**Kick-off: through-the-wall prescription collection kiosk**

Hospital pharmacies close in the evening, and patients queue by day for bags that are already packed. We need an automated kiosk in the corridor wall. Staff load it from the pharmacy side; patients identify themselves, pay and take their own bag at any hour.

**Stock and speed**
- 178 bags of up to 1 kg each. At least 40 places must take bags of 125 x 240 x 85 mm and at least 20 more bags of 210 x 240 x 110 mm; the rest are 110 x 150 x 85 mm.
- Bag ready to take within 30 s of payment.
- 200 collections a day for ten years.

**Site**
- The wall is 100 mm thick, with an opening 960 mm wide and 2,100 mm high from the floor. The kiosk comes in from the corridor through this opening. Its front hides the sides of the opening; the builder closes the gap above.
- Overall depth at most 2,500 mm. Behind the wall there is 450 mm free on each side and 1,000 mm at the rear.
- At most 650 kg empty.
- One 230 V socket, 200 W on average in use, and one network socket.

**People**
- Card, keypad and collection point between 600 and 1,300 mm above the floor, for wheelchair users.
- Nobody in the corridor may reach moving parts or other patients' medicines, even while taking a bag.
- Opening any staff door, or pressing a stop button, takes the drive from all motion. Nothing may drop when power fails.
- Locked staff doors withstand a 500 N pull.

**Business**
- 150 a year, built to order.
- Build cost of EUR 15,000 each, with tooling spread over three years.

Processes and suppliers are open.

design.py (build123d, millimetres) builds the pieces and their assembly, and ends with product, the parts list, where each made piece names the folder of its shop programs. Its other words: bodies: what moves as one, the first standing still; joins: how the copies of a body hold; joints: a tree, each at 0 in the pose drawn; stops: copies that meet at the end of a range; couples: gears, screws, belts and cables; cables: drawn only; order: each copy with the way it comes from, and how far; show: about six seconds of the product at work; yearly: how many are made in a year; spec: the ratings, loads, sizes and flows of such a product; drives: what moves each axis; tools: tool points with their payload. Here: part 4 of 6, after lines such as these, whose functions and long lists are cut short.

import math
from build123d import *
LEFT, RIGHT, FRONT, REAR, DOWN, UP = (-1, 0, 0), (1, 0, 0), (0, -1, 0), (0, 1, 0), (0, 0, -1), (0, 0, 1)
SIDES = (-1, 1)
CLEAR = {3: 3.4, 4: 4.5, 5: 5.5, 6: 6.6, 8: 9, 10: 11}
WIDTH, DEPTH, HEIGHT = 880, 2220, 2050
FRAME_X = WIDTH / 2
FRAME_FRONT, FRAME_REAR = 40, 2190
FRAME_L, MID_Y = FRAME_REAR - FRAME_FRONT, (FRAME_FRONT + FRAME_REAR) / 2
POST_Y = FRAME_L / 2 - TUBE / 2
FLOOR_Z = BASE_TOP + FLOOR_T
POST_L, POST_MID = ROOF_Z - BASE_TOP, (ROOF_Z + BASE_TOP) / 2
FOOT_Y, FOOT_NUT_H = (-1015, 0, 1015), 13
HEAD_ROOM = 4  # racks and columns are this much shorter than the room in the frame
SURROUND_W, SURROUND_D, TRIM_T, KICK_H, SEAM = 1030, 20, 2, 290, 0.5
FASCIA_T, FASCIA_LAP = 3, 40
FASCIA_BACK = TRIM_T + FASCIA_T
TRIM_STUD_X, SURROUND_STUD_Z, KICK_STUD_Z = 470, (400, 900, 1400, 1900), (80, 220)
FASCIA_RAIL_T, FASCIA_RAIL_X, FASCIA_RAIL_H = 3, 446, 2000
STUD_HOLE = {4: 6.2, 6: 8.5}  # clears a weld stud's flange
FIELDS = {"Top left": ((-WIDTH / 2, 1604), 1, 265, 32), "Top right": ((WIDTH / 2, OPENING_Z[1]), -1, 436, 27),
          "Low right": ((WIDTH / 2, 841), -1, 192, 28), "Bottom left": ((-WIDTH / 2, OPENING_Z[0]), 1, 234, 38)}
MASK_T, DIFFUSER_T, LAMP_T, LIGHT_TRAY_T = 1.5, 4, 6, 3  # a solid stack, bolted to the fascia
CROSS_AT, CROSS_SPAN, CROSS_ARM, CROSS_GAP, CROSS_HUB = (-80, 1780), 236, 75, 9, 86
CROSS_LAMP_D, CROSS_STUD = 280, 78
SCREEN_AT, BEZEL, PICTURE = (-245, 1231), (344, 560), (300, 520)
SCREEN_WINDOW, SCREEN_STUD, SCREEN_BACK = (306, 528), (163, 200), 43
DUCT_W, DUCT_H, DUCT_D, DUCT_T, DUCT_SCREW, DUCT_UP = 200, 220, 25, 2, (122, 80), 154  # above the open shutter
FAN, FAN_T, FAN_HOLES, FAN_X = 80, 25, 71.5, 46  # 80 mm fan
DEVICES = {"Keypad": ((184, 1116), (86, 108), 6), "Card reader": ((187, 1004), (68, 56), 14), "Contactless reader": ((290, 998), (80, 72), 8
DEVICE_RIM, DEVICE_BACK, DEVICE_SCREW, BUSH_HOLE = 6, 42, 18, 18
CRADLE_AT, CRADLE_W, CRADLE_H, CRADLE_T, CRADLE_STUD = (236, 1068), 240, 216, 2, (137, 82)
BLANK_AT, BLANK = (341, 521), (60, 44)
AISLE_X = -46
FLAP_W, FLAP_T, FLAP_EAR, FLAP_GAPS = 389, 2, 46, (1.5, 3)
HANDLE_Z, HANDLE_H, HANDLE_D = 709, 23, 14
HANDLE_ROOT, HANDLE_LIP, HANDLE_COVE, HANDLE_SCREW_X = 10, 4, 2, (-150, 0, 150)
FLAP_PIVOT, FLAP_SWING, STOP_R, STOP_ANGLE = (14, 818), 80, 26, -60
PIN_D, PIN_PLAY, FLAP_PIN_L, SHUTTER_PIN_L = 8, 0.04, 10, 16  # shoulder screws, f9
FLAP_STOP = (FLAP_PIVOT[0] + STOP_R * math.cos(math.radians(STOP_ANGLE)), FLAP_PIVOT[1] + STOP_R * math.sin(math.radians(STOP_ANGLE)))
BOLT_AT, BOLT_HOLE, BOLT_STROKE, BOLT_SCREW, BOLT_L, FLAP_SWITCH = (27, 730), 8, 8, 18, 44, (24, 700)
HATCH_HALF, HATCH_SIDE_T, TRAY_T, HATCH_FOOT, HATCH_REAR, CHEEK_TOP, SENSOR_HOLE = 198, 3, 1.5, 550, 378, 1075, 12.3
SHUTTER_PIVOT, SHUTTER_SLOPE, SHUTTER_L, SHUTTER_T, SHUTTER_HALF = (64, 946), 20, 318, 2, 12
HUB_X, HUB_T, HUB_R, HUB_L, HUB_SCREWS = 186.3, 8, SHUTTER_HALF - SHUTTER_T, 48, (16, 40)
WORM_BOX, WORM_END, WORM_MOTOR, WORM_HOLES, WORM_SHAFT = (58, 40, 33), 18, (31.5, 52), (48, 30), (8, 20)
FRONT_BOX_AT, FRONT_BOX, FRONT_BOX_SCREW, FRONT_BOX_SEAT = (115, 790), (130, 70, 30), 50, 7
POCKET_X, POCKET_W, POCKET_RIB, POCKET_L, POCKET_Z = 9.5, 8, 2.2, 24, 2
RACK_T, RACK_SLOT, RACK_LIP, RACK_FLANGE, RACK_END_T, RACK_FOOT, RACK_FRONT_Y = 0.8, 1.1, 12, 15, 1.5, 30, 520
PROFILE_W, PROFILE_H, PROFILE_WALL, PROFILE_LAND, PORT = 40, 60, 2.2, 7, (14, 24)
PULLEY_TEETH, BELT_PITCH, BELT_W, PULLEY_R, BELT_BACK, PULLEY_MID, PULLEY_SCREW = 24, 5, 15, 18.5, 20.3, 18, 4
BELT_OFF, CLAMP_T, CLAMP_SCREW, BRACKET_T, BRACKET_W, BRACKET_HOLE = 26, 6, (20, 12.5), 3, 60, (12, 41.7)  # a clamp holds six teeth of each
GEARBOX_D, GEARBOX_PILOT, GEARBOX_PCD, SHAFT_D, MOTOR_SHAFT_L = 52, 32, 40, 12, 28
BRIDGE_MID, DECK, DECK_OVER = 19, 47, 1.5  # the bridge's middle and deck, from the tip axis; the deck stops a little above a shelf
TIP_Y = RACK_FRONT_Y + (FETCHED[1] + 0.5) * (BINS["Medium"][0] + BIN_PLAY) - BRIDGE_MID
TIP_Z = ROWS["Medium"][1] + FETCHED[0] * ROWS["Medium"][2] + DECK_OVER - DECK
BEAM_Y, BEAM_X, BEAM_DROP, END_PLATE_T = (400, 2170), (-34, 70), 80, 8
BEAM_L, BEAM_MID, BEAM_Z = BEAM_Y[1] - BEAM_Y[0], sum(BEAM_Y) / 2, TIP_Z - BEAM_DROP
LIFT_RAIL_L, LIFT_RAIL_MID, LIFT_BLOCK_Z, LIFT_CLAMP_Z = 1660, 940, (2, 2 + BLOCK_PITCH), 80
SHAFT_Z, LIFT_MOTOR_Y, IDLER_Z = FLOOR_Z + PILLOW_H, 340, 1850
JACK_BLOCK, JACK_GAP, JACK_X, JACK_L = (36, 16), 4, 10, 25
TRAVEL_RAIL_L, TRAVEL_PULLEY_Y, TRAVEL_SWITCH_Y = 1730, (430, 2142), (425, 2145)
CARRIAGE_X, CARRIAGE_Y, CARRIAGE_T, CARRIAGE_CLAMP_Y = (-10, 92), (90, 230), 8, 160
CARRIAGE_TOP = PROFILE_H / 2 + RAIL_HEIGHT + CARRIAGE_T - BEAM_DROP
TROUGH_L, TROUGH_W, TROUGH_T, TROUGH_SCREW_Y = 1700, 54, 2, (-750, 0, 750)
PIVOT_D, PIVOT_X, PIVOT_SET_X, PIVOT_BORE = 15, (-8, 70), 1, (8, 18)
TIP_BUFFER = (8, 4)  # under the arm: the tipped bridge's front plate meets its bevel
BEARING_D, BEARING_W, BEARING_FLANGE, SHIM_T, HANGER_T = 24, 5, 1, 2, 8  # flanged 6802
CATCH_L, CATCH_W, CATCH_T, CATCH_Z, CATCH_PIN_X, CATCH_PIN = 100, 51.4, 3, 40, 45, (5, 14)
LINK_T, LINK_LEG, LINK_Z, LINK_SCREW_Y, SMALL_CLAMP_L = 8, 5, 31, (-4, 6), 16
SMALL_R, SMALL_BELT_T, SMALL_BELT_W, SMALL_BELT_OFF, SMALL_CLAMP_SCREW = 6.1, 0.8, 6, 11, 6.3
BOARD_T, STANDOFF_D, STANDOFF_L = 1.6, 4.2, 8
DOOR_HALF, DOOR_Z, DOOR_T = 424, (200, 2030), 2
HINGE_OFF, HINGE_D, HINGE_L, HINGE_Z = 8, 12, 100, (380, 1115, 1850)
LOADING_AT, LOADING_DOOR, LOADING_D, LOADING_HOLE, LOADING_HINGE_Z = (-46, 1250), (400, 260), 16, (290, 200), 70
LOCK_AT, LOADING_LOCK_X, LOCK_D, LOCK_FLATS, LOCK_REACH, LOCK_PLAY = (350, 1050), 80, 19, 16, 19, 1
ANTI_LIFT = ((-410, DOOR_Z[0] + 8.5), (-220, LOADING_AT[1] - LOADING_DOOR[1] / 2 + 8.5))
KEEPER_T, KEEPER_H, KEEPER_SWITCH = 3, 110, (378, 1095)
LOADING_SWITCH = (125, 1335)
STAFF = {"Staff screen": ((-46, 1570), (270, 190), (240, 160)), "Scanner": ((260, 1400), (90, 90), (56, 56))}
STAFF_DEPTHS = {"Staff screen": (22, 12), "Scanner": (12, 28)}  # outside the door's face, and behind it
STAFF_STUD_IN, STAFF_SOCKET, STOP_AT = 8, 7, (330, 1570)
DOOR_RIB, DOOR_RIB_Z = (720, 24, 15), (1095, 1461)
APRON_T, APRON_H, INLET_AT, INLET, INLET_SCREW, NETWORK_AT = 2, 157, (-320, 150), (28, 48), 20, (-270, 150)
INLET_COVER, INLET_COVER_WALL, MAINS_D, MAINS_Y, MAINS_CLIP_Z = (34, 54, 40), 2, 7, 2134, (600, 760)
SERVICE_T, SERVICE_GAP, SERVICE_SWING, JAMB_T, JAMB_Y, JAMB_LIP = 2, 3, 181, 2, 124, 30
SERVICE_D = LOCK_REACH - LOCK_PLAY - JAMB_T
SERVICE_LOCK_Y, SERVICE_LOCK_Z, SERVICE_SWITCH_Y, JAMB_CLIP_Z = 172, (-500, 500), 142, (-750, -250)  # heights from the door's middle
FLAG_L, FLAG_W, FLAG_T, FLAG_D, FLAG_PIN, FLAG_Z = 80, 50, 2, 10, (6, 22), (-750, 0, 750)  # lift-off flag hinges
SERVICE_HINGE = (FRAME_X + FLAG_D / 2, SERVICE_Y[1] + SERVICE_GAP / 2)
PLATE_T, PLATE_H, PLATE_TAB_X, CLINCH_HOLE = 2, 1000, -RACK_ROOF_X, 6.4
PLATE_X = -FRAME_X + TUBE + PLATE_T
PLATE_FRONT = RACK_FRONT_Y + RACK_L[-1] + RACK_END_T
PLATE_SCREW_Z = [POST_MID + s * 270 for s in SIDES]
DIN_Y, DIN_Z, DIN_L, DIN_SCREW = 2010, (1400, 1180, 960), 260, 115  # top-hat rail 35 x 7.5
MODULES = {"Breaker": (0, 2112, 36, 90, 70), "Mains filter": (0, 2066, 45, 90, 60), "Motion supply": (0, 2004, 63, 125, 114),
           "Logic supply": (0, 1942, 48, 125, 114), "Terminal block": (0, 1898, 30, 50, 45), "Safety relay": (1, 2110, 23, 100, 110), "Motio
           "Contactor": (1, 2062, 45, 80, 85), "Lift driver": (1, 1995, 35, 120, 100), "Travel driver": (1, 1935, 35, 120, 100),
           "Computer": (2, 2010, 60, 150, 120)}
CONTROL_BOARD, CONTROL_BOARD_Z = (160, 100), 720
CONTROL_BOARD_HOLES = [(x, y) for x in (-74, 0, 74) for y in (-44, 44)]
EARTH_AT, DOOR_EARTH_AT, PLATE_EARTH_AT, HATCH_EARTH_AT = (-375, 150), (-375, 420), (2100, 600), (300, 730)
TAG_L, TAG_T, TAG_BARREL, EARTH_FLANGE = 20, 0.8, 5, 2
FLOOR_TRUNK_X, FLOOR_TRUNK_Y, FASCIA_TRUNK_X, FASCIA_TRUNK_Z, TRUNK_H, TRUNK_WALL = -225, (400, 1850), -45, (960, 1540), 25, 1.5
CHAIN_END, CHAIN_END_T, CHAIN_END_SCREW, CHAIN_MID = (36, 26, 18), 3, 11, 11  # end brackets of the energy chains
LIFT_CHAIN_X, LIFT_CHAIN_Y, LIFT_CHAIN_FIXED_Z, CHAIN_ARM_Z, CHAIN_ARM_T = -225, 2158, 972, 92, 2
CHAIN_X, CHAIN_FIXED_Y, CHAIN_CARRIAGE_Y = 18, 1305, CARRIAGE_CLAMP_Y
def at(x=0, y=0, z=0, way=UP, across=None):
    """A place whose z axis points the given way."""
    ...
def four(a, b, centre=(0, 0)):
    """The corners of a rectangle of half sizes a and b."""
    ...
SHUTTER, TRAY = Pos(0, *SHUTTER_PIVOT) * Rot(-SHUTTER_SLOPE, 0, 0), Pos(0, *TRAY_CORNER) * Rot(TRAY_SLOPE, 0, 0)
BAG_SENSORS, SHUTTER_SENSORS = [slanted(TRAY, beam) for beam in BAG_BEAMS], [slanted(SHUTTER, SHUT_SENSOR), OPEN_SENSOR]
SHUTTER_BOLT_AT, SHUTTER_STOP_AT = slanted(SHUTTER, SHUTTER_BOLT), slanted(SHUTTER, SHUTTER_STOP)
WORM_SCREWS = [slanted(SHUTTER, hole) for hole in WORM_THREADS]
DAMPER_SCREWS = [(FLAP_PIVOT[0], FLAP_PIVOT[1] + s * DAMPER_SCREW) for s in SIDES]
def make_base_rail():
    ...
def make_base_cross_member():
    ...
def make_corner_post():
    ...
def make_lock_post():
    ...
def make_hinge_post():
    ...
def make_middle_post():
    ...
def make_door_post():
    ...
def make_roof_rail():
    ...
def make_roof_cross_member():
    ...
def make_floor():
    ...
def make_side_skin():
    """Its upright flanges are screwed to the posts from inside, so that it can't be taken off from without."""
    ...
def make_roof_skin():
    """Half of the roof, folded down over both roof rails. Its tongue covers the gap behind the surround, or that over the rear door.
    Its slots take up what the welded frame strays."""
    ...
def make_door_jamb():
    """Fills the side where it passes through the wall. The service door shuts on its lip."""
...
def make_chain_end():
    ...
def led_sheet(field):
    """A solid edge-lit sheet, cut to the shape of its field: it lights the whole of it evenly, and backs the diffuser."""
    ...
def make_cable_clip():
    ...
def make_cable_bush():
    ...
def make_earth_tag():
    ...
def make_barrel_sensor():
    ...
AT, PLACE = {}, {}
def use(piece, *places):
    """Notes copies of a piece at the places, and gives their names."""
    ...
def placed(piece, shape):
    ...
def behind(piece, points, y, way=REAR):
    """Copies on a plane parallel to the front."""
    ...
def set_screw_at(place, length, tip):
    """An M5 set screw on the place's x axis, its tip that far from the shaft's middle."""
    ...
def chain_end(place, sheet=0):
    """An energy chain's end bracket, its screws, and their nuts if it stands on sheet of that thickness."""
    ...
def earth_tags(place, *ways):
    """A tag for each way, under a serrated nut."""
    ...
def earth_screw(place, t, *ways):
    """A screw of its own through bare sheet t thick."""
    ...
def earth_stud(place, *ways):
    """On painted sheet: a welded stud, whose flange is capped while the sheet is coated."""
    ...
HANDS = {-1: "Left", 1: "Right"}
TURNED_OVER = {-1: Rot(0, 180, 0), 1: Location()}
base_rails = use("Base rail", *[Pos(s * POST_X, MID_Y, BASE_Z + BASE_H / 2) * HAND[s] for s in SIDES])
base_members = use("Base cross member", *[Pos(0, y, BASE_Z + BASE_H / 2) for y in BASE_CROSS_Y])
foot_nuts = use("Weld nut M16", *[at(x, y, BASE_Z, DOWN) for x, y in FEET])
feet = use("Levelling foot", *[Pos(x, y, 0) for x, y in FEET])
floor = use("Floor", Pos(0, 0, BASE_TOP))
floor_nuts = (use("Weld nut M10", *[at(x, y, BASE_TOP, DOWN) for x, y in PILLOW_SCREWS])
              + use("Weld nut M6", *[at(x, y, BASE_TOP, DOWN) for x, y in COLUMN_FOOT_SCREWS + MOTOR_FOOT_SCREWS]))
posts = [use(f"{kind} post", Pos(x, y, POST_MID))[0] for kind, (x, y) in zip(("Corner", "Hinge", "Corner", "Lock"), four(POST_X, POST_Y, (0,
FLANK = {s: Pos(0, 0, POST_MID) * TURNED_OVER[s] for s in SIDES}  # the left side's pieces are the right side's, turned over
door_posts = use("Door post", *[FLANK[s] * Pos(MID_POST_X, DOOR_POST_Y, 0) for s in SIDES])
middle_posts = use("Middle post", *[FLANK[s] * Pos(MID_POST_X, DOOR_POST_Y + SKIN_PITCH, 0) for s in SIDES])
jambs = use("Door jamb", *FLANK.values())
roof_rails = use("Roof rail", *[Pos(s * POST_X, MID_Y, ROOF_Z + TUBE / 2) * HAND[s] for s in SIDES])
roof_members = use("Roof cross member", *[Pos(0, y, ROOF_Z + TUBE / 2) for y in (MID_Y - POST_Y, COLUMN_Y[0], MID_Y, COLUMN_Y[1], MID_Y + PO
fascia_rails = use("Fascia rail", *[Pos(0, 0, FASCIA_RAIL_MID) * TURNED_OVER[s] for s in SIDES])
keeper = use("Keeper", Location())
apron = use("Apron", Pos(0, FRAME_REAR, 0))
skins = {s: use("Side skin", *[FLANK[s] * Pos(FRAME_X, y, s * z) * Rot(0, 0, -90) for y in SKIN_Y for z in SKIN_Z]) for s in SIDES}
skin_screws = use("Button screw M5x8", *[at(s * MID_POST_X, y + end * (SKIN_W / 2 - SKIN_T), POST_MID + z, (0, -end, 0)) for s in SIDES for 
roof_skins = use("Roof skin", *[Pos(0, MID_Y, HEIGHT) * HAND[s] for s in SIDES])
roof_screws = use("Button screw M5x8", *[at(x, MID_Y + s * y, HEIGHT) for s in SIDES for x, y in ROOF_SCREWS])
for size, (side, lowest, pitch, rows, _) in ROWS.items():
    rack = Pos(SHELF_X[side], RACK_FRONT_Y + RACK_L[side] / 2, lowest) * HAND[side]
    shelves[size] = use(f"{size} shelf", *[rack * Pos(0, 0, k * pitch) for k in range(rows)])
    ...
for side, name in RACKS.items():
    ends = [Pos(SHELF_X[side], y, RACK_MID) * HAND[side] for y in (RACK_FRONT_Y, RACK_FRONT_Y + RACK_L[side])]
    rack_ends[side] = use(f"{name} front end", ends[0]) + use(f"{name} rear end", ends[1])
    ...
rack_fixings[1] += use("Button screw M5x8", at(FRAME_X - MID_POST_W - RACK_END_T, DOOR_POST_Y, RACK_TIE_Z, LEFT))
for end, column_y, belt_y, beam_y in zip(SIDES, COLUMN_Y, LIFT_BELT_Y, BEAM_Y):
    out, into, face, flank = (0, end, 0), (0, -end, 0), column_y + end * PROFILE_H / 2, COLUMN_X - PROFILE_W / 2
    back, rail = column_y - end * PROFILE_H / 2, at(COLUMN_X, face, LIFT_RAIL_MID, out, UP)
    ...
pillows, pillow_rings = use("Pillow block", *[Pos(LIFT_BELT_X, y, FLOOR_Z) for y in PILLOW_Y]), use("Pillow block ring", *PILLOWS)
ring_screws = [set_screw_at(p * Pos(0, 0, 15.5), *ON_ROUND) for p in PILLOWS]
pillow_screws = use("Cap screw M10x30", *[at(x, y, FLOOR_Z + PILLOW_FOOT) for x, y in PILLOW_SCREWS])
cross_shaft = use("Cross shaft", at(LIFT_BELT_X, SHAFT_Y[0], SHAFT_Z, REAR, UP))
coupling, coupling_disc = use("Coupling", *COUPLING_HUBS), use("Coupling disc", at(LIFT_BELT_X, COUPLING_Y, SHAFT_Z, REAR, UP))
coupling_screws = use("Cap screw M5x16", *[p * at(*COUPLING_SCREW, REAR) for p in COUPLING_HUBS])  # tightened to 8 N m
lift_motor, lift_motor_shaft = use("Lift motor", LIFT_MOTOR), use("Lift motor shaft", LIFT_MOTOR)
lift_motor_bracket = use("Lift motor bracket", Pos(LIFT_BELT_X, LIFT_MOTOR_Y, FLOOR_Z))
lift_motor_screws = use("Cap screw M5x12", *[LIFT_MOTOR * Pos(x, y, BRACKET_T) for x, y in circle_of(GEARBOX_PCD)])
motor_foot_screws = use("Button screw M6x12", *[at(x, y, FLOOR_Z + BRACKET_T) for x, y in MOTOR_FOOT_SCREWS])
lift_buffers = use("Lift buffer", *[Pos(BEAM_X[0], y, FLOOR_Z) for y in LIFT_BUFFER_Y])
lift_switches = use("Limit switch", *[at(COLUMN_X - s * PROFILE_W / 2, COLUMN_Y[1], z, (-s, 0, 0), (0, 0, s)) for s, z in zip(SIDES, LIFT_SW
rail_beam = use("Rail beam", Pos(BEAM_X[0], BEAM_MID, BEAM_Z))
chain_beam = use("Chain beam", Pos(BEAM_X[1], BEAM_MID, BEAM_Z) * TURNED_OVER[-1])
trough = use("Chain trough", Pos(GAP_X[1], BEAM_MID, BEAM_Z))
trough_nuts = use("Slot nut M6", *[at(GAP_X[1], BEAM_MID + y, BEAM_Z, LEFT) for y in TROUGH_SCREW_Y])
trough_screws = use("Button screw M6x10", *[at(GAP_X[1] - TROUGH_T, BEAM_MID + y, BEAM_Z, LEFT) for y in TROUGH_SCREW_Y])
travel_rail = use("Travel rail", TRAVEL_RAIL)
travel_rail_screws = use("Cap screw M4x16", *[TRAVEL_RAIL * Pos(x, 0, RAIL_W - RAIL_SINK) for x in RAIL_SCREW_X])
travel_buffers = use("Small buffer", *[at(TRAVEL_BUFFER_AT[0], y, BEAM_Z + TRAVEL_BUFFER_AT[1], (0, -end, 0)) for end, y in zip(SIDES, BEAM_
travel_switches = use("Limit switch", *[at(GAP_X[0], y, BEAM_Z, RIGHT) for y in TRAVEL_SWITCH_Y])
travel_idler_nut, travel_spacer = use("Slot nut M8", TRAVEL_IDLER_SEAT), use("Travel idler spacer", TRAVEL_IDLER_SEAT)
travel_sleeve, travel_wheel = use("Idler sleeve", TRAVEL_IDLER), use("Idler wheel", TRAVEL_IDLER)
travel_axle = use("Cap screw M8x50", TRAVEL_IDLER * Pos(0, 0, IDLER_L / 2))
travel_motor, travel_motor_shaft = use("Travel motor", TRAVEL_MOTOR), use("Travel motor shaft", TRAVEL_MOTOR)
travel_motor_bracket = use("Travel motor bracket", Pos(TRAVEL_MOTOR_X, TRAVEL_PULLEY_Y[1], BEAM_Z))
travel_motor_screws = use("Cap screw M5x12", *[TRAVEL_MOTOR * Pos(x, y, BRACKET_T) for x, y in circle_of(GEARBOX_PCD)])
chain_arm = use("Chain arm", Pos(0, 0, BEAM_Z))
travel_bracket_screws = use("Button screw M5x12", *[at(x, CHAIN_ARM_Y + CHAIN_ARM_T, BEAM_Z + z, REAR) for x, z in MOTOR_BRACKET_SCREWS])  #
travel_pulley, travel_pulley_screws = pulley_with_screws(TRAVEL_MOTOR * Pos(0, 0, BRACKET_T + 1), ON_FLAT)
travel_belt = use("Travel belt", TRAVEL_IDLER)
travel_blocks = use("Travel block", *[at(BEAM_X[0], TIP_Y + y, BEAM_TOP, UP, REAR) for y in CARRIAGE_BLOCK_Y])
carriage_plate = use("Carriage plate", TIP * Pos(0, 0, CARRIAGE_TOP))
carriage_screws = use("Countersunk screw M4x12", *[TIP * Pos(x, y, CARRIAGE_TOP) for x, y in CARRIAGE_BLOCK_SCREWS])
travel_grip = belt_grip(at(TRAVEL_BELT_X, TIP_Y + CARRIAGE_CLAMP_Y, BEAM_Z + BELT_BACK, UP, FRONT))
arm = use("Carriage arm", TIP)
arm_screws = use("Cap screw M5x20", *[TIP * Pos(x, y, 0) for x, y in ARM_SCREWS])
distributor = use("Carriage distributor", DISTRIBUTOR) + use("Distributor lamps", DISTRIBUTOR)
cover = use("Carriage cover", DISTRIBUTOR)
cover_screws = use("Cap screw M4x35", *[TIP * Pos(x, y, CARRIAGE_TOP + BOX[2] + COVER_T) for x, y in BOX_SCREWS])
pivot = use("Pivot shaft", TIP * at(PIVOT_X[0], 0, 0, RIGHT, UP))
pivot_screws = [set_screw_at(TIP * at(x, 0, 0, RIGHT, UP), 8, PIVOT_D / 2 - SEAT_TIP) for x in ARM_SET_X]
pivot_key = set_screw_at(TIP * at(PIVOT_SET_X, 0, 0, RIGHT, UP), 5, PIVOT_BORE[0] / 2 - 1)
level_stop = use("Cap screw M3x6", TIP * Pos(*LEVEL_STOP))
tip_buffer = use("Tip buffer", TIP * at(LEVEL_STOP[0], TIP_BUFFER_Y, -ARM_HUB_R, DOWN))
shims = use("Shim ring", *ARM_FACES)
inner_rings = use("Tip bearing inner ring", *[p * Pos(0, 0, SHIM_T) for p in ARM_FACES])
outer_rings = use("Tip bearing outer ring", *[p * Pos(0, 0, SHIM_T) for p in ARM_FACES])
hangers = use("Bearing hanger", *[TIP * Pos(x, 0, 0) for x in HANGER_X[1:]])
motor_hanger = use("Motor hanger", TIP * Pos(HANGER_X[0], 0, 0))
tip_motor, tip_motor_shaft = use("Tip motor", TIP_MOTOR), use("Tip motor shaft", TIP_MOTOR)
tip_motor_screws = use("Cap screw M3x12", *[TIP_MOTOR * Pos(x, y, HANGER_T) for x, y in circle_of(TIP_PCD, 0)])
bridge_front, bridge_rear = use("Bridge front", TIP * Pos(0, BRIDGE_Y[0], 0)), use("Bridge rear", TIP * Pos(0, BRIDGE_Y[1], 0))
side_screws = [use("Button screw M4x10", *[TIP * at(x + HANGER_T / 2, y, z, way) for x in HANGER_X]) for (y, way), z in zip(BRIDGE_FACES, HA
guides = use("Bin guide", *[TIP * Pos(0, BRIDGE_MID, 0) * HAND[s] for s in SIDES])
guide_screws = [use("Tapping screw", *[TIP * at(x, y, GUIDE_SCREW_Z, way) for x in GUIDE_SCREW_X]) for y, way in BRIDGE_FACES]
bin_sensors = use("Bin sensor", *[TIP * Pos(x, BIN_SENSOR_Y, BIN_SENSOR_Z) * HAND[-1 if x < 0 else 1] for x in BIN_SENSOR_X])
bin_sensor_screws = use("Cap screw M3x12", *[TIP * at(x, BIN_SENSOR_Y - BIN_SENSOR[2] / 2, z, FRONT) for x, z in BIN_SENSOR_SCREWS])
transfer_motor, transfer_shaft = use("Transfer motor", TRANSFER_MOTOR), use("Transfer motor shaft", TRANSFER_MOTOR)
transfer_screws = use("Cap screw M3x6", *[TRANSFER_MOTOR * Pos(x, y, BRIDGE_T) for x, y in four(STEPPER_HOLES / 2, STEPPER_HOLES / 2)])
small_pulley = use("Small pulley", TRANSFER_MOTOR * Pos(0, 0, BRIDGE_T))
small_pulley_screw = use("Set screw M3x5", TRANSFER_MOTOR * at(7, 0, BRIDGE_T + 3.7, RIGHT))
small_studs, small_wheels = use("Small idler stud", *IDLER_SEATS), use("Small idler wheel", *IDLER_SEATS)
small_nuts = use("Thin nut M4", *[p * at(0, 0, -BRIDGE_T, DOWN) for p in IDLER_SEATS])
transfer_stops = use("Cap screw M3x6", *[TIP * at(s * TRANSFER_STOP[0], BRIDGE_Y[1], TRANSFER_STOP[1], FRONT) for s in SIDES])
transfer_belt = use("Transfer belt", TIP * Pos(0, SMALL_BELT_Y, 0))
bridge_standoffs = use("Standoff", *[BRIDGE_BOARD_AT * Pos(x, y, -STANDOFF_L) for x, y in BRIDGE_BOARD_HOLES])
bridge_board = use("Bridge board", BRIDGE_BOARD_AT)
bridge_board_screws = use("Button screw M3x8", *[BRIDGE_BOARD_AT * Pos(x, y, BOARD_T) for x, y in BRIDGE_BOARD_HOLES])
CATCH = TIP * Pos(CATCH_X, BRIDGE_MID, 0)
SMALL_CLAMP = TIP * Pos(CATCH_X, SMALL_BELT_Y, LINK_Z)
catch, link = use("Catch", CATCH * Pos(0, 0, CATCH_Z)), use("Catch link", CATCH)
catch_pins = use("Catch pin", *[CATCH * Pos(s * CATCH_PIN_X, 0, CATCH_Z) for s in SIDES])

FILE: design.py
link_screws = use("Button screw M3x8", *[CATCH * Pos(0, y, CATCH_Z + CATCH_T) for y in LINK_SCREW_Y])
small_clamp = use("Small belt clamp", SMALL_CLAMP)
small_clamp_screws = use("Button screw M3x8", *[SMALL_CLAMP * at(0, s * SMALL_CLAMP_SCREW, -3, DOWN) for s in SIDES])
fetched_bin = use("Medium bin", CATCH * Pos(CATCH_PIN_X - POCKET_X, 0, DECK))

# Front
surround, kick_panel, fascia = use("Surround", Location()), use("Kick panel", Location()), use("Fascia", Pos(0, TRIM_T, 0))
KICK_STUDS = [(s * TRIM_STUD_X, z) for s in SIDES for z in KICK_STUD_Z]
surround_studs, kick_studs = behind("Weld stud M6x16", TRIM_STUDS, TRIM_T), behind("Weld stud M6x16", KICK_STUDS, TRIM_T)
kick_spacers = behind("Kick panel spacer", KICK_STUDS, TRIM_T)
trim_nuts = behind("Flange nut M6", TRIM_STUDS + KICK_STUDS, FASCIA_BACK + FASCIA_RAIL_T)
lights = {}
for field in (*FIELDS, "Cross"):
    if field == "Cross":
        place, studs, mask = Pos(CROSS_AT[0], FASCIA_BACK, CROSS_AT[1]), four(CROSS_STUD, CROSS_STUD, CROSS_AT), []
    else:
        (x, z), way, width = FIELDS[field][:3]
        place, studs = Pos(x, FASCIA_BACK, z) * TURNED_OVER[way], on_front(field, field_studs(width))
        mask = use(f"{field} mask", place)
    tray_y, (u, v) = MASK_T + DIFFUSER_T + LAMP_T, lamp_lead(field)
    lights[field] = dict(
        frame=use(f"{field} light frame", place), studs=behind("Weld stud M4x20", studs, FASCIA_BACK + MASK_T), mask=mask,
        diffuser=use(f"{field} diffuser", place * Pos(0, MASK_T, 0)), spacers=behind("Light spacer", studs, FASCIA_BACK + MASK_T + DIFFUSER_T),
        tray=use(f"{field} light tray", place * Pos(0, tray_y, 0)), lamp=use(f"{field} LED sheet", place * Pos(0, tray_y, 0)),
        nuts=behind("Flange nut M4", studs, FASCIA_BACK + tray_y + LIGHT_TRAY_T), bush=use("Cable bush", place * at(u, tray_y + LIGHT_TRAY_T, v, REAR)))
SCREEN = Pos(SCREEN_AT[0], 0, SCREEN_AT[1])
bezel, bezel_studs = use("Screen bezel", SCREEN), behind("Weld stud M4x12", SCREEN_STUDS, TRIM_T)
screen = use("Touchscreen", SCREEN) + use("Touchscreen glass", SCREEN * at(0, FASCIA_BACK, 0, FRONT))
screen_nuts = behind("Flange nut M4", SCREEN_STUDS, FASCIA_BACK + 1.5)
DUCT_AT = (SCREEN_AT[0], SCREEN_AT[1] + DUCT_UP)
duct = use("Screen duct", Pos(DUCT_AT[0], SCREEN_BACK, DUCT_AT[1]))
duct_screws = behind("Button screw M4x8", four(*DUCT_SCREW, DUCT_AT), SCREEN_BACK + DUCT_T)
FANS, FAN_Y = [(DUCT_AT[0] + s * FAN_X, DUCT_AT[1]) for s in SIDES], SCREEN_BACK + DUCT_D + DUCT_T
fans = behind("Fan", FANS, FAN_Y)
fan_screws = behind("Cap screw M4x30", [p for centre in FANS for p in four(FAN_HOLES / 2, FAN_HOLES / 2, centre)], FAN_Y + FAN_T)
panel, panel_studs = use("Service panel", Location()), behind("Weld stud M4x12", PANEL_STUDS + CRADLE_STUDS, TRIM_T)
cradle = use("Terminal cradle", Pos(CRADLE_AT[0], FASCIA_BACK, CRADLE_AT[1]))
panel_nuts = behind("Flange nut M4", PANEL_STUDS, FASCIA_BACK) + behind("Flange nut M4", CRADLE_STUDS, FASCIA_BACK + CRADLE_T)
DEVICE = {name: at(x, 0, z, FRONT) for name, ((x, z), _, _) in DEVICES.items()}
devices = [use("Keypad", DEVICE["Keypad"]) + use("Keypad keys", DEVICE["Keypad"] * Pos(0, 0, DEVICES["Keypad"][2]))
           + use("Keypad display", DEVICE["Keypad"] * Pos(*KEYPAD_DISPLAY_AT, DEVICES["Keypad"][2] - 1)),
           use("Card reader", DEVICE["Card reader"]) + use("Card reader lamp", DEVICE["Card reader"] * Pos(*READER_LAMP_AT, DEVICES["Card reader"][2] - 1)),
           use("Contactless reader", DEVICE["Contactless reader"]) + use("Contactless pad", DEVICE["Contactless reader"] * Pos(0, 0, DEVICES["Contactless reader"][2] - 1))]
cable_bushes = behind("Cable bush", [centre for centre, _, _ in DEVICES.values()], DEVICE_BACK + CRADLE_T)
device_screws = behind("Button screw M4x8", DEVICE_SCREWS, DEVICE_BACK + CRADLE_T)
blank, blank_studs = use("Blanking plate", Pos(BLANK_AT[0], 0, BLANK_AT[1])), behind("Weld stud M4x12", BLANK_STUDS, TRIM_T)
blank_nuts = behind("Flange nut M4", BLANK_STUDS, FASCIA_BACK)

# Hatch
HATCH, HATCH_OUT = Pos(AISLE_X, 0, 0), HATCH_HALF + HATCH_SIDE_T


def on_hatch(points, x, facing=1, sides=SIDES, across=None):
    """Places on the hatch's sides, x from its middle, that face out (1) or in (-1)."""
    return [HATCH * at(s * x, y, z, (s * facing, 0, 0), across) for s in sides for y, z in points]


def barrel_sensors(piece, points, sides):
    return use(piece, *on_hatch(points, HATCH_HALF, -1, sides)), use("Sensor nut", *on_hatch(points, HATCH_OUT, 1, sides))


hatch_sides = [use(f"{hand} hatch side", HATCH * Pos(s * (HATCH_HALF + HATCH_SIDE_T / 2), 0, 0))[0] for s, hand in HANDS.items()]
hatch_sheets = use("Tray floor", HATCH) + use("Tray roof", HATCH)
flap, handle = use("Flap", HATCH), use("Flap handle", HATCH * Pos(0, TRIM_T, HANDLE_Z))
handle_screws = behind("Button screw M4x8", [(AISLE_X + x, HANDLE_Z - HANDLE_ROOT / 2) for x in HANDLE_SCREW_X], TRIM_T + FLAP_T)
flap_magnet = use("Door magnet", *on_hatch([FLAP_SWITCH], FLAP_W / 2 - FLAP_T, -1, [1]))

DAMPERS = {-1: "Flap damper", 1: "Right flap damper"}  # they face each other, so they are of opposite hands, and both brake the flap as it falls
dampers = [use(name, *on_hatch([FLAP_PIVOT], HATCH_OUT, 1, [side], UP))[0] for side, name in DAMPERS.items()]
damper_shafts = [use(f"{name} shaft", *on_hatch([FLAP_PIVOT], HATCH_OUT, 1, [side]))[0] for side, name in DAMPERS.items()]
damper_screws = use("Cap screw M3x6", *on_hatch(DAMPER_SCREWS, HATCH_OUT + 2))
flap_pins, flap_nuts = use("Flap stop pin", *on_hatch([FLAP_STOP], HATCH_HALF - FLAP_PIN_L, -1)), use("Flange nut M6", *on_hatch([FLAP_STOP], HATCH_OUT))
SOLENOIDS = on_hatch([BOLT_AT], HATCH_OUT, 1, [-1], UP) + on_hatch([SHUTTER_BOLT_AT], HATCH_OUT, across=UP)
solenoids, bolts = use("Solenoid", *SOLENOIDS), use("Solenoid bolt", *SOLENOIDS)
solenoid_screws = use("Cap screw M3x6", *[p * Pos(s * BOLT_SCREW, 0, 2) for p in SOLENOIDS for s in SIDES])
LID = HATCH * SHUTTER
shutter, hubs = use("Shutter", LID), use("Shutter hub", *[LID * Pos(s * HUB_X, 0, 0) for s in SIDES])
hub_screws = use("Button screw M4x10", *[LID * Pos(s * HUB_X, y, SHUTTER_HALF) for s in SIDES for y in HUB_SCREWS])
shutter_pin = use("Shutter pin", *on_hatch([SHUTTER_PIVOT], HATCH_HALF - SHUTTER_PIN_L, -1, [-1]))
shutter_nut = use("Flange nut M6", *on_hatch([SHUTTER_PIVOT], HATCH_OUT, 1, [-1]))
shutter_stops = use("Cap screw M6x10", *on_hatch([SHUTTER_STOP_AT], HATCH_HALF, -1))
shutter_motor, shutter_shaft = use("Shutter motor", LID * at(HATCH_OUT, 0, 0, LEFT)), use("Shutter motor shaft", LID * at(HATCH_OUT, 0, 0, LEFT, DOWN))
shutter_motor_screws = use("Button screw M4x8", *on_hatch(WORM_SCREWS, HATCH_HALF, -1, [1]))
shutter_key = set_screw_at(LID * at(HUB_X, 0, 0, LEFT, DOWN), 8, WORM_SHAFT[0] / 2 - 1)
FRONT_DISTRIBUTOR = HATCH * at(-HATCH_OUT, *FRONT_BOX_AT, LEFT)
front_distributor = use("Front distributor", FRONT_DISTRIBUTOR)
front_distributor_screws = use("Button screw M4x10", *[FRONT_DISTRIBUTOR * Pos(s * FRONT_BOX_SCREW, 0, FRONT_BOX_SEAT) for s in SIDES])
hatch_sensors = [barrel_sensors("Bag sensor", BAG_SENSORS, SIDES), barrel_sensors("Inductive sensor", SHUTTER_SENSORS, [-1]), barrel_sensors("Door switch", [FLAP_SWITCH], [1])]

# Rear doors
DOOR_HINGE = (-DOOR_HALF - HINGE_OFF, FRAME_REAR + HINGE_OFF)
LOADING_HINGE = (LOADING_AT[0] - LOADING_DOOR[0] / 2 - HINGE_OFF, DEPTH + HINGE_OFF)
DOOR_IN, LOADING_FACE = DEPTH - DOOR_T, DEPTH + LOADING_D
door, loading_door = use("Rear door", Pos(0, DEPTH, 0)), use("Loading door", Pos(LOADING_AT[0], LOADING_FACE, LOADING_AT[1]))
door_ribs = use("Door rib", *[Pos(0, DOOR_IN, z) for z in DOOR_RIB_Z])
HINGES = [Pos(*DOOR_HINGE, z) for z in HINGE_Z] + [Pos(*LOADING_HINGE, LOADING_AT[1] + s * LOADING_HINGE_Z) for s in SIDES]
hinge_pins, hinge_sockets = use("Hinge pin half", *HINGES), use("Hinge socket half", *HINGES)
anti_lift = behind("Cap screw M6x10", ANTI_LIFT[:1], FRAME_REAR) + behind("Cap screw M6x10", ANTI_LIFT[1:], DEPTH)
anti_lift_nut = behind("Flange nut M6", ANTI_LIFT[1:], DOOR_IN, FRONT)
LOCKS = [at(LOCK_AT[0], DEPTH, LOCK_AT[1], REAR), at(LOADING_LOCK_X, LOADING_FACE, LOADING_AT[1], REAR)]
locks, lock_cams = use("Lock body", *LOCKS), use("Lock cam", *LOCKS)
lock_nuts = use("Lock nut", *[p * at(0, 0, -DOOR_T, DOWN) for p in LOCKS])
staff_screen, scanner = (behind(name, [STAFF[name][0]], DEPTH) + behind(pane, [STAFF[name][0]], DEPTH + STAFF_DEPTHS[name][0] - 1)
                         for name, pane in zip(STAFF, ("Staff screen glass", "Scanner window")))
staff_nuts = behind("Flange nut M4", [(centre[0] + u, centre[1] + v) for name, (centre, _, _) in STAFF.items() for u, v in staff_studs(name)], DOOR_IN, FRONT)
stop_button, stop_nut = behind("Stop button", [STOP_AT], DEPTH), behind("Panel nut", [STOP_AT], DOOR_IN, FRONT)
door_switches = behind("Door switch", [KEEPER_SWITCH], KEEPER_Y) + behind("Door switch", [LOADING_SWITCH], DEPTH)
door_switch_nuts = behind("Sensor nut", [KEEPER_SWITCH], KEEPER_Y - KEEPER_T, FRONT) + behind("Sensor nut", [LOADING_SWITCH], DOOR_IN, FRONT)
magnets = behind("Door magnet", [KEEPER_SWITCH], DOOR_IN, FRONT) + behind("Door magnet", [LOADING_SWITCH], LOADING_FACE - DOOR_T, FRONT)

# Service doors
service = {}
for side, hand in HANDS.items():
    out, into, lip = (side, 0, 0), (-side, 0, 0), FRAME_X - SERVICE_D
    hinges = [Pos(side * SERVICE_HINGE[0], SERVICE_HINGE[1], POST_MID + z) for z in FLAG_Z]
    seats = [at(side * FRAME_X, SERVICE_LOCK_Y, POST_MID + z, out, FRONT) for z in SERVICE_LOCK_Z]
    service[side] = dict(
        door=use("Service door", FLANK[side] * Pos(FRAME_X, SERVICE_MID, 0) * Rot(0, 0, -90)),
        pins=use(f"{hand} flag hinge pin half", *hinges), sockets=use(f"{hand} flag hinge socket half", *hinges),
        locks=use("Lock body", *seats), cams=use("Lock cam", *seats), lock_nuts=use("Lock nut", *[p * at(0, 0, -SERVICE_T, DOWN) for p in seats]),
        switch=use("Door switch", at(side * lip, SERVICE_SWITCH_Y, POST_MID, out)),
        switch_nut=use("Sensor nut", at(side * (lip - JAMB_T), SERVICE_SWITCH_Y, POST_MID, into, UP)),
        magnet=use("Door magnet", at(side * (FRAME_X - SERVICE_T), SERVICE_SWITCH_Y, POST_MID, into)),
        clips=use("Cable clip", *[at(side * (lip - JAMB_T), SERVICE_SWITCH_Y, POST_MID + z, into, UP) for z in JAMB_CLIP_Z]))

# Electrics
APRON_FACE = FRAME_REAR + APRON_T
inlet, inlet_cover = behind("Mains inlet", [INLET_AT], APRON_FACE), behind("Inlet cover", [INLET_AT], FRAME_REAR, FRONT)
inlet_screws = behind("Button screw M3x10", [(INLET_AT[0] + s * INLET_SCREW, INLET_AT[1]) for s in SIDES], APRON_FACE + 3)
network, network_nut = behind("Network socket", [NETWORK_AT], APRON_FACE), behind("Panel nut", [NETWORK_AT], FRAME_REAR, FRONT)
electrics_plate = use("Electrics plate", Location())
plate_fixings = use("Button screw M5x8", *[at(PLATE_X, MID_Y + POST_Y, z, RIGHT) for z in PLATE_SCREW_Z], *[at(PLATE_TAB_X, PLATE_FRONT - RACK_END_T, z, FRONT) for z in PLATE_SCREW_Z])
din_rails = use("Top-hat rail", *[at(PLATE_X, DIN_Y, z, RIGHT) for z in DIN_Z])
din_screws = use("Button screw M5x8", *[at(PLATE_X + 1, DIN_Y + s * DIN_SCREW, z, RIGHT) for z in DIN_Z for s in SIDES])
din_nuts = use("Clinch nut", *[at(PLATE_X - PLATE_T, DIN_Y + s * DIN_SCREW, z, LEFT) for z in DIN_Z for s in SIDES])
tab_nuts = behind("Clinch nut", [(PLATE_TAB_X, z) for z in PLATE_SCREW_Z], PLATE_FRONT + PLATE_T)
modules = {name: use("Safety relay" if name == "Motion relay" else name, at(PLATE_X, y, DIN_Z[row], RIGHT))[0] for name, (row, y, *_) in MODULES.items()}  # the two relays are alike
CONTROLLER = at(PLATE_X - PLATE_T + STANDOFF_L, DIN_Y, CONTROL_BOARD_Z, RIGHT)
controller_standoffs = use("Standoff", *[CONTROLLER * Pos(x, y, -STANDOFF_L) for x, y in CONTROL_BOARD_HOLES])
controller = use("Controller board", CONTROLLER)
controller_screws = use("Button screw M3x8", *[CONTROLLER * Pos(x, y, BOARD_T) for x, y in CONTROL_BOARD_HOLES])
mains_clips = use("Cable clip", *[at(PLATE_X, MAINS_Y, z, RIGHT, UP) for z in MAINS_CLIP_Z])
main_earth = earth_stud(at(EARTH_AT[0], FRAME_REAR, EARTH_AT[1], FRONT), RIGHT)
bonding = earth_tags(PLACE[main_earth[2][0]] * Pos(0, 0, 6), UP, DOWN)  # over the incoming earth's own nut
door_earth = earth_stud(at(DOOR_EARTH_AT[0], DOOR_IN, DOOR_EARTH_AT[1], FRONT), DOWN)
plate_earth = earth_screw(at(PLATE_X, *PLATE_EARTH_AT, RIGHT), PLATE_T, DOWN, FRONT)
hatch_earth = earth_screw(HATCH * at(-HATCH_OUT, *HATCH_EARTH_AT, LEFT), HATCH_SIDE_T, DOWN)
floor_trunking = use("Floor trunking", at(FLOOR_TRUNK_X, sum(FLOOR_TRUNK_Y) / 2, FLOOR_Z, UP, REAR))
fascia_trunking = use("Fascia trunking", at(FASCIA_TRUNK_X, FASCIA_BACK, sum(FASCIA_TRUNK_Z) / 2, REAR, UP))
TROUGH_Z = BEAM_Z - PROFILE_H / 2 + TROUGH_T
plate_chain_end = chain_end(at(PLATE_X, LIFT_CHAIN_Y, LIFT_CHAIN_FIXED_Z, RIGHT, UP))
arm_chain_end = chain_end(at(LIFT_CHAIN_X - CHAIN_MID, LIFT_CHAIN_Y, BEAM_Z + CHAIN_ARM_Z, RIGHT, UP), CHAIN_ARM_T)
trough_chain_end = chain_end(at(CHAIN_X, CHAIN_FIXED_Y, TROUGH_Z, UP, REAR), TROUGH_T)
carriage_chain_end = chain_end(at(CHAIN_X, TIP_Y + CHAIN_CARRIAGE_Y, TIP_Z + CARRIAGE_TOP - CARRIAGE_T, DOWN, REAR))
arm_clip = use("Cable clip", at(-140, CHAIN_ARM_Y, BEAM_Z + 46, FRONT))
trough_clip = use("Cable clip", at(CHAIN_X, BEAM_Y[1] - 100, TROUGH_Z, UP, REAR))

if __name__ == "__main__":
    assembly = Compound(children=[
        *placed("Base rail", make_base_rail()),  # Base rail
        *placed("Base cross member", make_base_cross_member()),  # Base cross member
        *placed("Weld nut M16", nut(16, 24, FOOT_NUT_H)),  # Weld nut M16
        *placed("Levelling foot", make_levelling_foot()),  # Levelling foot
        *placed("Floor", make_floor()),  # Floor
        *placed("Weld nut M10", nut(10, 17, 8)),  # Weld nut M10
        *placed("Weld nut M6", nut(6, 11, 5)),  # Weld nut M6
        *placed("Corner post", make_corner_post()),  # Corner post
        *placed("Hinge post", make_hinge_post()),  # Hinge post
        *placed("Lock post", make_lock_post()),  # Lock post
        *placed("Door post", make_door_post()),  # Door post
        *placed("Door jamb", make_door_jamb()),  # Door jamb
        *placed("Middle post", make_middle_post()),  # Middle post
        *placed("Roof rail", make_roof_rail()),  # Roof rail
        *placed("Roof cross member", make_roof_cross_member()),  # Roof cross member
        *placed("Fascia rail", make_fascia_rail()),  # Fascia rail
        *placed("Keeper", make_keeper()),  # Keeper
        *placed("Apron", make_apron()),  # Apron
        *placed("Side skin", make_side_skin()),  # Side skin
        *placed("Roof skin", make_roof_skin()),  # Roof skin
        *placed("Button screw M5x8", button_screw(5, 8)),  # Button screw M5x8
        *placed("Small shelf", make_small_shelf()),  # Small shelf
        *placed("Small partition", make_small_partition()),  # Small partition
        *placed("Small bin", make_small_bin()),  # Small bin
        *placed("Large shelf", make_large_shelf()),  # Large shelf
        *placed("Large partition", make_large_partition()),  # Large partition
        *placed("Large bin", make_large_bin()),  # Large bin
        *placed("Medium shelf", make_medium_shelf()),  # Medium shelf
        *placed("Medium partition", make_medium_partition()),  # Medium partition
        *placed("Medium bin", make_medium_bin()),  # Medium bin
        *placed("Shallow rack front end", make_shallow_rack_front_end()),  # Shallow rack front end
        *placed("Shallow rack rear end", make_shallow_rack_rear_end()),  # Shallow rack rear end

        *placed("Deep rack front end", make_deep_rack_front_end()),  # Deep rack front end
        *placed("Deep rack rear end", make_deep_rack_rear_end()),  # Deep rack rear end
        *placed("Shelf rivet", blind_rivet(RACK_END_T + RACK_T)),  # Shelf rivet
        *placed("Partition rivet", blind_rivet(2 * RACK_T)),  # Partition rivet
        *placed("Rack shim", ring(15, 5.3, HEAD_ROOM)),  # Rack shim
        *placed("Lift column", make_lift_column()),  # Lift column
        *placed("Lift rail", guide_rail(LIFT_RAIL_L)),  # Lift rail
        *placed("Lift block", make_guide_block()),  # Lift block
        *placed("Cap screw M4x16", cap_screw(4, 16)),  # Cap screw M4x16
        *placed("Buffer block", make_buffer_block()),  # Buffer block
        *placed("Cap screw M5x50", cap_screw(5, 50)),  # Cap screw M5x50
        *placed("Small buffer", rubber_buffer(16, 20, 4, 6)),  # Small buffer
        *placed("Column bracket", make_column_bracket()),  # Column bracket
        *placed("Slot nut M6", slot_nut(6)),  # Slot nut M6
        *placed("Button screw M6x12", button_screw(6, 12)),  # Button screw M6x12
        *placed("Idler plate", make_idler_plate()),  # Idler plate
        *placed("Jack block", make_jack_block()),  # Jack block
        *placed("Cap screw M4x25", cap_screw(4, JACK_L)),  # Cap screw M4x25
        *placed("Cap screw M6x16", cap_screw(6, 16)),  # Cap screw M6x16
        *placed("Lift idler spacer", make_lift_idler_spacer()),  # Lift idler spacer
        *placed("Idler sleeve", make_idler_sleeve()),  # Idler sleeve
        *placed("Idler wheel", make_idler_wheel()),  # Idler wheel
        *placed("Cap screw M8x100", cap_screw(8, 100)),  # Cap screw M8x100
        *placed("Nyloc nut M8", nyloc_nut(8, 13, 6.8, 2.4)),  # Nyloc nut M8
        *placed("Timing pulley", make_timing_pulley()),  # Timing pulley
        *placed("Set screw M5x10", set_screw(5, 10)),  # Set screw M5x10
        *placed("Set screw M5x8", set_screw(5, 8)),  # Set screw M5x8
        *placed("Lift belt", timing_belt(IDLER_Z - SHAFT_Z)),  # Lift belt
        *placed("End plate", make_end_plate()),  # End plate
        *placed("Belt bracket", make_belt_bracket()),  # Belt bracket
        *placed("Belt clamp", belt_clamp(BRACKET_W, 34, CLAMP_T, (BELT_W, BELT_BACK - PULLEY_R), four(*CLAMP_SCREW), CLEAR[4])),  # Belt clamp
        *placed("Button screw M4x10", button_screw(4, 10)),  # Button screw M4x10
        *placed("Flange nut M4", nut(4, 7, 4.5, 10)),  # Flange nut M4
        *placed("Cap screw M4x12", cap_screw(4, 12)),  # Cap screw M4x12
        *placed("Button screw M5x20", button_screw(5, 20)),  # Button screw M5x20
        *placed("Pillow block", make_pillow_block()),  # Pillow block
        *placed("Pillow block ring", make_pillow_block_ring()),  # Pillow block ring
        *placed("Cap screw M10x30", cap_screw(10, 30)),  # Cap screw M10x30
        *placed("Cross shaft", make_cross_shaft()),  # Cross shaft
        *placed("Coupling", make_coupling()),  # Coupling
        *placed("Coupling disc", make_coupling_disc()),  # Coupling disc
        *placed("Cap screw M5x16", cap_screw(5, 16)),  # Cap screw M5x16
        *placed("Lift motor", brushless_gear_motor(65, 96, 55)),  # Lift motor
        *placed("Lift motor shaft", motor_shaft(SHAFT_D, 19, MOTOR_SHAFT_L, 1)),  # Lift motor shaft
        *placed("Lift motor bracket", make_lift_motor_bracket()),  # Lift motor bracket
        *placed("Flange nut M6", nut(6, 10, 6, 14)),  # Flange nut M6
        *placed("Lift buffer", rubber_buffer(30, 30, 6, 8)),  # Lift buffer
        *placed("Limit switch", make_slot_switch()),  # Limit switch
        *placed("Rail beam", make_rail_beam()),  # Rail beam
        *placed("Chain beam", make_chain_beam()),  # Chain beam
        *placed("Chain trough", make_chain_trough()),  # Chain trough
        *placed("Button screw M6x10", button_screw(6, 10)),  # Button screw M6x10
        *placed("Travel rail", guide_rail(TRAVEL_RAIL_L)),  # Travel rail
        *placed("Slot nut M8", slot_nut(8)),  # Slot nut M8
        *placed("Travel idler spacer", make_travel_idler_spacer()),  # Travel idler spacer
        *placed("Cap screw M8x50", cap_screw(8, 50)),  # Cap screw M8x50
        *placed("Travel motor", brushless_gear_motor(53, 56, 18)),  # Travel motor
        *placed("Travel motor shaft", motor_shaft(SHAFT_D, 19, MOTOR_SHAFT_L, 1)),  # Travel motor shaft
        *placed("Travel motor bracket", make_travel_motor_bracket()),  # Travel motor bracket
        *placed("Chain arm", make_chain_arm()),  # Chain arm
        *placed("Cap screw M5x12", cap_screw(5, 12)),  # Cap screw M5x12
        *placed("Button screw M5x12", button_screw(5, 12)),  # Button screw M5x12
        *placed("Travel belt", timing_belt(TRAVEL_PULLEY_Y[1] - TRAVEL_PULLEY_Y[0])),  # Travel belt
        *placed("Travel block", make_guide_block()),  # Travel block
        *placed("Carriage plate", make_carriage_plate()),  # Carriage plate
        *placed("Countersunk screw M4x12", countersunk_screw(4, 12)),  # Countersunk screw M4x12
        *placed("Carriage arm", make_carriage_arm()),  # Carriage arm
        *placed("Cap screw M5x20", cap_screw(5, 20)),  # Cap screw M5x20
        *placed("Carriage distributor", make_carriage_distributor()),  # Carriage distributor
        *placed("Distributor lamps", make_distributor_lamps()),  # Distributor lamps
        *placed("Carriage cover", make_carriage_cover()),  # Carriage cover
        *placed("Cap screw M4x35", cap_screw(4, 35)),  # Cap screw M4x35
        *placed("Pivot shaft", make_pivot_shaft()),  # Pivot shaft
        *placed("Set screw M5x5", set_screw(5, 5)),  # Set screw M5x5
        *placed("Cap screw M3x6", cap_screw(3, 6)),  # Cap screw M3x6
        *placed("Tip buffer", rubber_buffer(*TIP_BUFFER, 3, 5)),  # Tip buffer
        *placed("Shim ring", ring(18, PIVOT_D + 0.1, SHIM_T)),  # Shim ring
        *placed("Tip bearing inner ring", ring(19, PIVOT_D, BEARING_W)),  # Tip bearing inner ring
        *placed("Tip bearing outer ring", turned((9.6, 0), (13, 0), (13, BEARING_FLANGE), (BEARING_D / 2, BEARING_FLANGE), (BEARING_D / 2, BEARING_W), (9.6, BEARING_W))),  # Tip bearing outer ring
        *placed("Bearing hanger", make_bearing_hanger()),  # Bearing hanger
        *placed("Motor hanger", make_motor_hanger()),  # Motor hanger
        *placed("Tip motor", make_tip_motor()),  # Tip motor
        *placed("Tip motor shaft", motor_shaft(PIVOT_BORE[0], 14, 20, 1)),  # Tip motor shaft
        *placed("Cap screw M3x12", cap_screw(3, 12)),  # Cap screw M3x12
        *placed("Bridge front", make_bridge_front()),  # Bridge front
        *placed("Bridge rear", make_bridge_rear()),  # Bridge rear
        *placed("Bin guide", make_bin_guide()),  # Bin guide
        *placed("Tapping screw", make_tapping_screw()),  # Tapping screw
        *placed("Bin sensor", make_bin_sensor()),  # Bin sensor
        *placed("Transfer motor", make_transfer_motor()),  # Transfer motor
        *placed("Transfer motor shaft", motor_shaft(5, 14, 20, 0.5)),  # Transfer motor shaft
        *placed("Small pulley", make_small_pulley()),  # Small pulley
        *placed("Set screw M3x5", set_screw(3, 5)),  # Set screw M3x5
        *placed("Small idler stud", make_small_idler_stud()),  # Small idler stud
        *placed("Small idler wheel", make_small_idler_wheel()),  # Small idler wheel
        *placed("Thin nut M4", nut(4, 7, 2)),  # Thin nut M4
        *placed("Transfer belt", make_transfer_belt()),  # Transfer belt
        *placed("Standoff", ring(STANDOFF_D, 3, STANDOFF_L)),  # Standoff
        *placed("Bridge board", make_bridge_board()),  # Bridge board
        *placed("Catch", make_catch()),  # Catch
        *placed("Catch link", make_catch_link()),  # Catch link
        *placed("Catch pin", turned((0, 0), (CATCH_PIN[0] / 2, 0), (CATCH_PIN[0] / 2, CATCH_PIN[1] - 0.8), (CATCH_PIN[0] / 2 - 0.5, CATCH_PIN[1]), (0, CATCH_PIN[1]))),  # Catch pin
        *placed("Button screw M3x8", button_screw(3, 8)),  # Button screw M3x8
        *placed("Small belt clamp", belt_clamp(SMALL_CLAMP_L, 19, 3, (SMALL_BELT_W, SMALL_BELT_T), [(0, s * SMALL_CLAMP_SCREW) for s in SIDES], CLEAR[3])),  # Small belt clamp
        *placed("Surround", make_surround()),  # Surround
        *placed("Kick panel", make_kick_panel()),  # Kick panel
        *placed("Fascia", make_fascia()),  # Fascia
        *placed("Weld stud M6x16", weld_stud(6, 16)),  # Weld stud M6x16
        *placed("Kick panel spacer", ring(16, STUD_HOLE[6], FASCIA_T)),  # Kick panel spacer
        *placed("Weld stud M4x20", weld_stud(4, 20)),  # Weld stud M4x20
        *placed("Top left light frame", make_top_left_light_frame()),  # Top left light frame
        *placed("Top left mask", make_top_left_mask()),  # Top left mask
        *placed("Top left diffuser", make_top_left_diffuser()),  # Top left diffuser
        *placed("Light spacer", ring(9, 4.3, LAMP_T)),  # Light spacer
        *placed("Top left light tray", make_top_left_light_tray()),  # Top left light tray
        *placed("Top left LED sheet", led_sheet("Top left")),  # Top left LED sheet
        *placed("Top right light frame", make_top_right_light_frame()),  # Top right light frame
        *placed("Top right mask", make_top_right_mask()),  # Top right mask
        *placed("Top right diffuser", make_top_right_diffuser()),  # Top right diffuser
        *placed("Top right light tray", make_top_right_light_tray()),  # Top right light tray
        *placed("Top right LED sheet", led_sheet("Top right")),  # Top right LED sheet
        *placed("Low right light frame", make_low_right_light_frame()),  # Low right light frame
        *placed("Low right mask", make_low_right_mask()),  # Low right mask
        *placed("Low right diffuser", make_low_right_diffuser()),  # Low right diffuser
        *placed("Low right light tray", make_low_right_light_tray()),  # Low right light tray
        *placed("Low right LED sheet", led_sheet("Low right")),  # Low right LED sheet
        *placed("Bottom left light frame", make_bottom_left_light_frame()),  # Bottom left light frame
        *placed("Bottom left mask", make_bottom_left_mask()),  # Bottom left mask
        *placed("Bottom left diffuser", make_bottom_left_diffuser()),  # Bottom left diffuser
        *placed("Bottom left light tray", make_bottom_left_light_tray()),  # Bottom left light tray
        *placed("Bottom left LED sheet", led_sheet("Bottom left")),  # Bottom left LED sheet
        *placed("Cross light frame", make_cross_light_frame()),  # Cross light frame
        *placed("Cross diffuser", make_cross_diffuser()),  # Cross diffuser
        *placed("Cross light tray", make_cross_light_tray()),  # Cross light tray
        *placed("Cross LED sheet", led_sheet("Cross")),  # Cross LED sheet
        *placed("Screen bezel", make_screen_bezel()),  # Screen bezel
        *placed("Weld stud M4x12", weld_stud(4, 12)),  # Weld stud M4x12
        *placed("Touchscreen", make_touchscreen()),  # Touchscreen
        *placed("Touchscreen glass", slab(SCREEN_WINDOW[0] - 3, SCREEN_WINDOW[1] - 3, FASCIA_T - 0.5, 2)),  # Touchscreen glass
        *placed("Screen duct", make_screen_duct()),  # Screen duct
        *placed("Button screw M4x8", button_screw(4, 8)),  # Button screw M4x8
        *placed("Fan", make_fan()),  # Fan
        *placed("Cap screw M4x30", cap_screw(4, 30)),  # Cap screw M4x30
        *placed("Service panel", make_service_panel()),  # Service panel
        *placed("Terminal cradle", make_terminal_cradle()),  # Terminal cradle
        *placed("Keypad", payment_device("Keypad")),  # Keypad
        *placed("Keypad keys", make_keypad_keys()),  # Keypad keys
        *placed("Keypad display", slab(*KEYPAD_DISPLAY, 1)),  # Keypad display
        *placed("Card reader", payment_device("Card reader")),  # Card reader
        *placed("Card reader lamp", slab(*READER_LAMP, 1)),  # Card reader lamp
        *placed("Contactless reader", payment_device("Contactless reader")),  # Contactless reader
        *placed("Contactless pad", slab(*CONTACTLESS_PAD, 1)),  # Contactless pad
        *placed("Cable bush", make_cable_bush()),  # Cable bush
        *placed("Blanking plate", make_blanking_plate()),  # Blanking plate
        *placed("Left hatch side", make_left_hatch_side()),  # Left hatch side
        *placed("Right hatch side", make_right_hatch_side()),  # Right hatch side
        *placed("Tray floor", make_tray_floor()),  # Tray floor
        *placed("Tray roof", make_tray_roof()),  # Tray roof
        *placed("Flap", make_flap()),  # Flap
        *placed("Flap handle", make_flap_handle()),  # Flap handle
        *placed("Flap stop pin", shoulder_screw(FLAP_PIN_L)),  # Flap stop pin
        *placed("Flap damper", make_flap_damper()),  # Flap damper
        *placed("Flap damper shaft", make_flap_damper_shaft()),  # Flap damper shaft
        *placed("Right flap damper", make_flap_damper()),  # Right flap damper
        *placed("Right flap damper shaft", make_flap_damper_shaft()),  # Right flap damper shaft
        *placed("Solenoid", make_solenoid()),  # Solenoid
        *placed("Solenoid bolt", turned((0, -11), (2, -11), (3, -10), (3, 26), (0, 26))),  # Solenoid bolt
        *placed("Shutter", make_shutter()),  # Shutter
        *placed("Shutter hub", make_shutter_hub()),  # Shutter hub
        *placed("Shutter pin", shoulder_screw(SHUTTER_PIN_L)),  # Shutter pin
        *placed("Shutter motor", make_shutter_motor()),  # Shutter motor
        *placed("Shutter motor shaft", motor_shaft(WORM_SHAFT[0], WORM_BOX[2] - 4, WORM_SHAFT[1], 1)),  # Shutter motor shaft
        *placed("Front distributor", make_front_distributor()),  # Front distributor
        *placed("Bag sensor", make_barrel_sensor()),  # Bag sensor
        *placed("Inductive sensor", make_barrel_sensor()),  # Inductive sensor
        *placed("Sensor nut", nut(12, 17, 4)),  # Sensor nut
        *placed("Rear door", make_rear_door()),  # Rear door
        *placed("Door rib", make_door_rib()),  # Door rib
        *placed("Loading door", make_loading_door()),  # Loading door
        *placed("Hinge pin half", hinge_half(False)),  # Hinge pin half
        *placed("Hinge socket half", hinge_half(True)),  # Hinge socket half
        *placed("Cap screw M6x10", cap_screw(6, 10)),  # Cap screw M6x10
        *placed("Lock body", make_lock_body()),  # Lock body
        *placed("Lock cam", make_lock_cam()),  # Lock cam
        *placed("Lock nut", nut(LOCK_D, 22, 3.5)),  # Lock nut
        *placed("Staff screen", staff_unit("Staff screen", (218, 136))),  # Staff screen
        *placed("Staff screen glass", slab(215, 133, 1)),  # Staff screen glass
        *placed("Scanner", staff_unit("Scanner", (56, 44))),  # Scanner
        *placed("Scanner window", slab(53, 41, 1)),  # Scanner window
        *placed("Stop button", turned((0, -42), (10.5, -42), (10.5, -14), (11, -14), (11, 0), (15, 0), (15, 8), (10, 10), (10, 16), (20, 18), (20, 24), (12, 29), (0, 30))),  # Stop button
        *placed("Panel nut", nut(22, 27, 5)),  # Panel nut
        *placed("Door switch", make_barrel_sensor()),  # Door switch
        *placed("Door magnet", ring(20, 0, 3)),  # Door magnet
        *placed("Service door", make_service_door()),  # Service door
        *placed("Left flag hinge pin half", flag_hinge_half(False, -1)),  # Left flag hinge pin half
        *placed("Left flag hinge socket half", flag_hinge_half(True, -1)),  # Left flag hinge socket half
        *placed("Right flag hinge pin half", flag_hinge_half(False, 1)),  # Right flag hinge pin half
        *placed("Right flag hinge socket half", flag_hinge_half(True, 1)),  # Right flag hinge socket half
        *placed("Mains inlet", make_mains_inlet()),  # Mains inlet
        *placed("Inlet cover", make_inlet_cover()),  # Inlet cover
        *placed("Button screw M3x10", button_screw(3, 10)),  # Button screw M3x10
        *placed("Network socket", make_network_socket()),  # Network socket
        *placed("Electrics plate", make_electrics_plate()),  # Electrics plate
        *placed("Top-hat rail", make_top_hat_rail()),  # Top-hat rail
        *placed("Clinch nut", turned((2.5, -0.9), (CLINCH_HOLE / 2, -0.9), (CLINCH_HOLE / 2, 0), (4.35, 0), (4.35, 2), (2.5, 2))),  # Clinch nut
        *placed("Breaker", rail_module("Breaker")),  # Breaker
        *placed("Mains filter", rail_module("Mains filter")),  # Mains filter
        *placed("Motion supply", rail_module("Motion supply")),  # Motion supply
        *placed("Logic supply", rail_module("Logic supply")),  # Logic supply
        *placed("Terminal block", rail_module("Terminal block")),  # Terminal block
        *placed("Safety relay", rail_module("Safety relay")),  # Safety relay
        *placed("Contactor", rail_module("Contactor")),  # Contactor
        *placed("Lift driver", rail_module("Lift driver")),  # Lift driver
        *placed("Travel driver", rail_module("Travel driver")),  # Travel driver
        *placed("Computer", rail_module("Computer")),  # Computer
        *placed("Controller board", make_controller_board()),  # Controller board
        *placed("Earth stud", turned((0, 0), (6.5, 0), (6.5, EARTH_FLANGE), (3, EARTH_FLANGE), (3, 20), (0, 20))),  # Earth stud
        *placed("Earth tag", make_earth_tag()),  # Earth tag
        *placed("Floor trunking", trunking(40, FLOOR_TRUNK_Y[1] - FLOOR_TRUNK_Y[0])),  # Floor trunking
        *placed("Fascia trunking", trunking(25, FASCIA_TRUNK_Z[1] - FASCIA_TRUNK_Z[0])),  # Fascia trunking
        *placed("Chain end", make_chain_end()),  # Chain end
        *placed("Cable clip", make_cable_clip()),  # Cable clip
    ])


def made(material, finish, *names):
    return {name: {"folder": name.lower().replace(" ", "_"), "material": material, "finish": finish} for name in names}


def bought(name, material, finish, grams=None, threads=None, **more):
    return {"bought": name, "material": material, "finish": finish, **({"grams": grams} if grams else {}), **({"threads": threads} if threads else {}), **more}
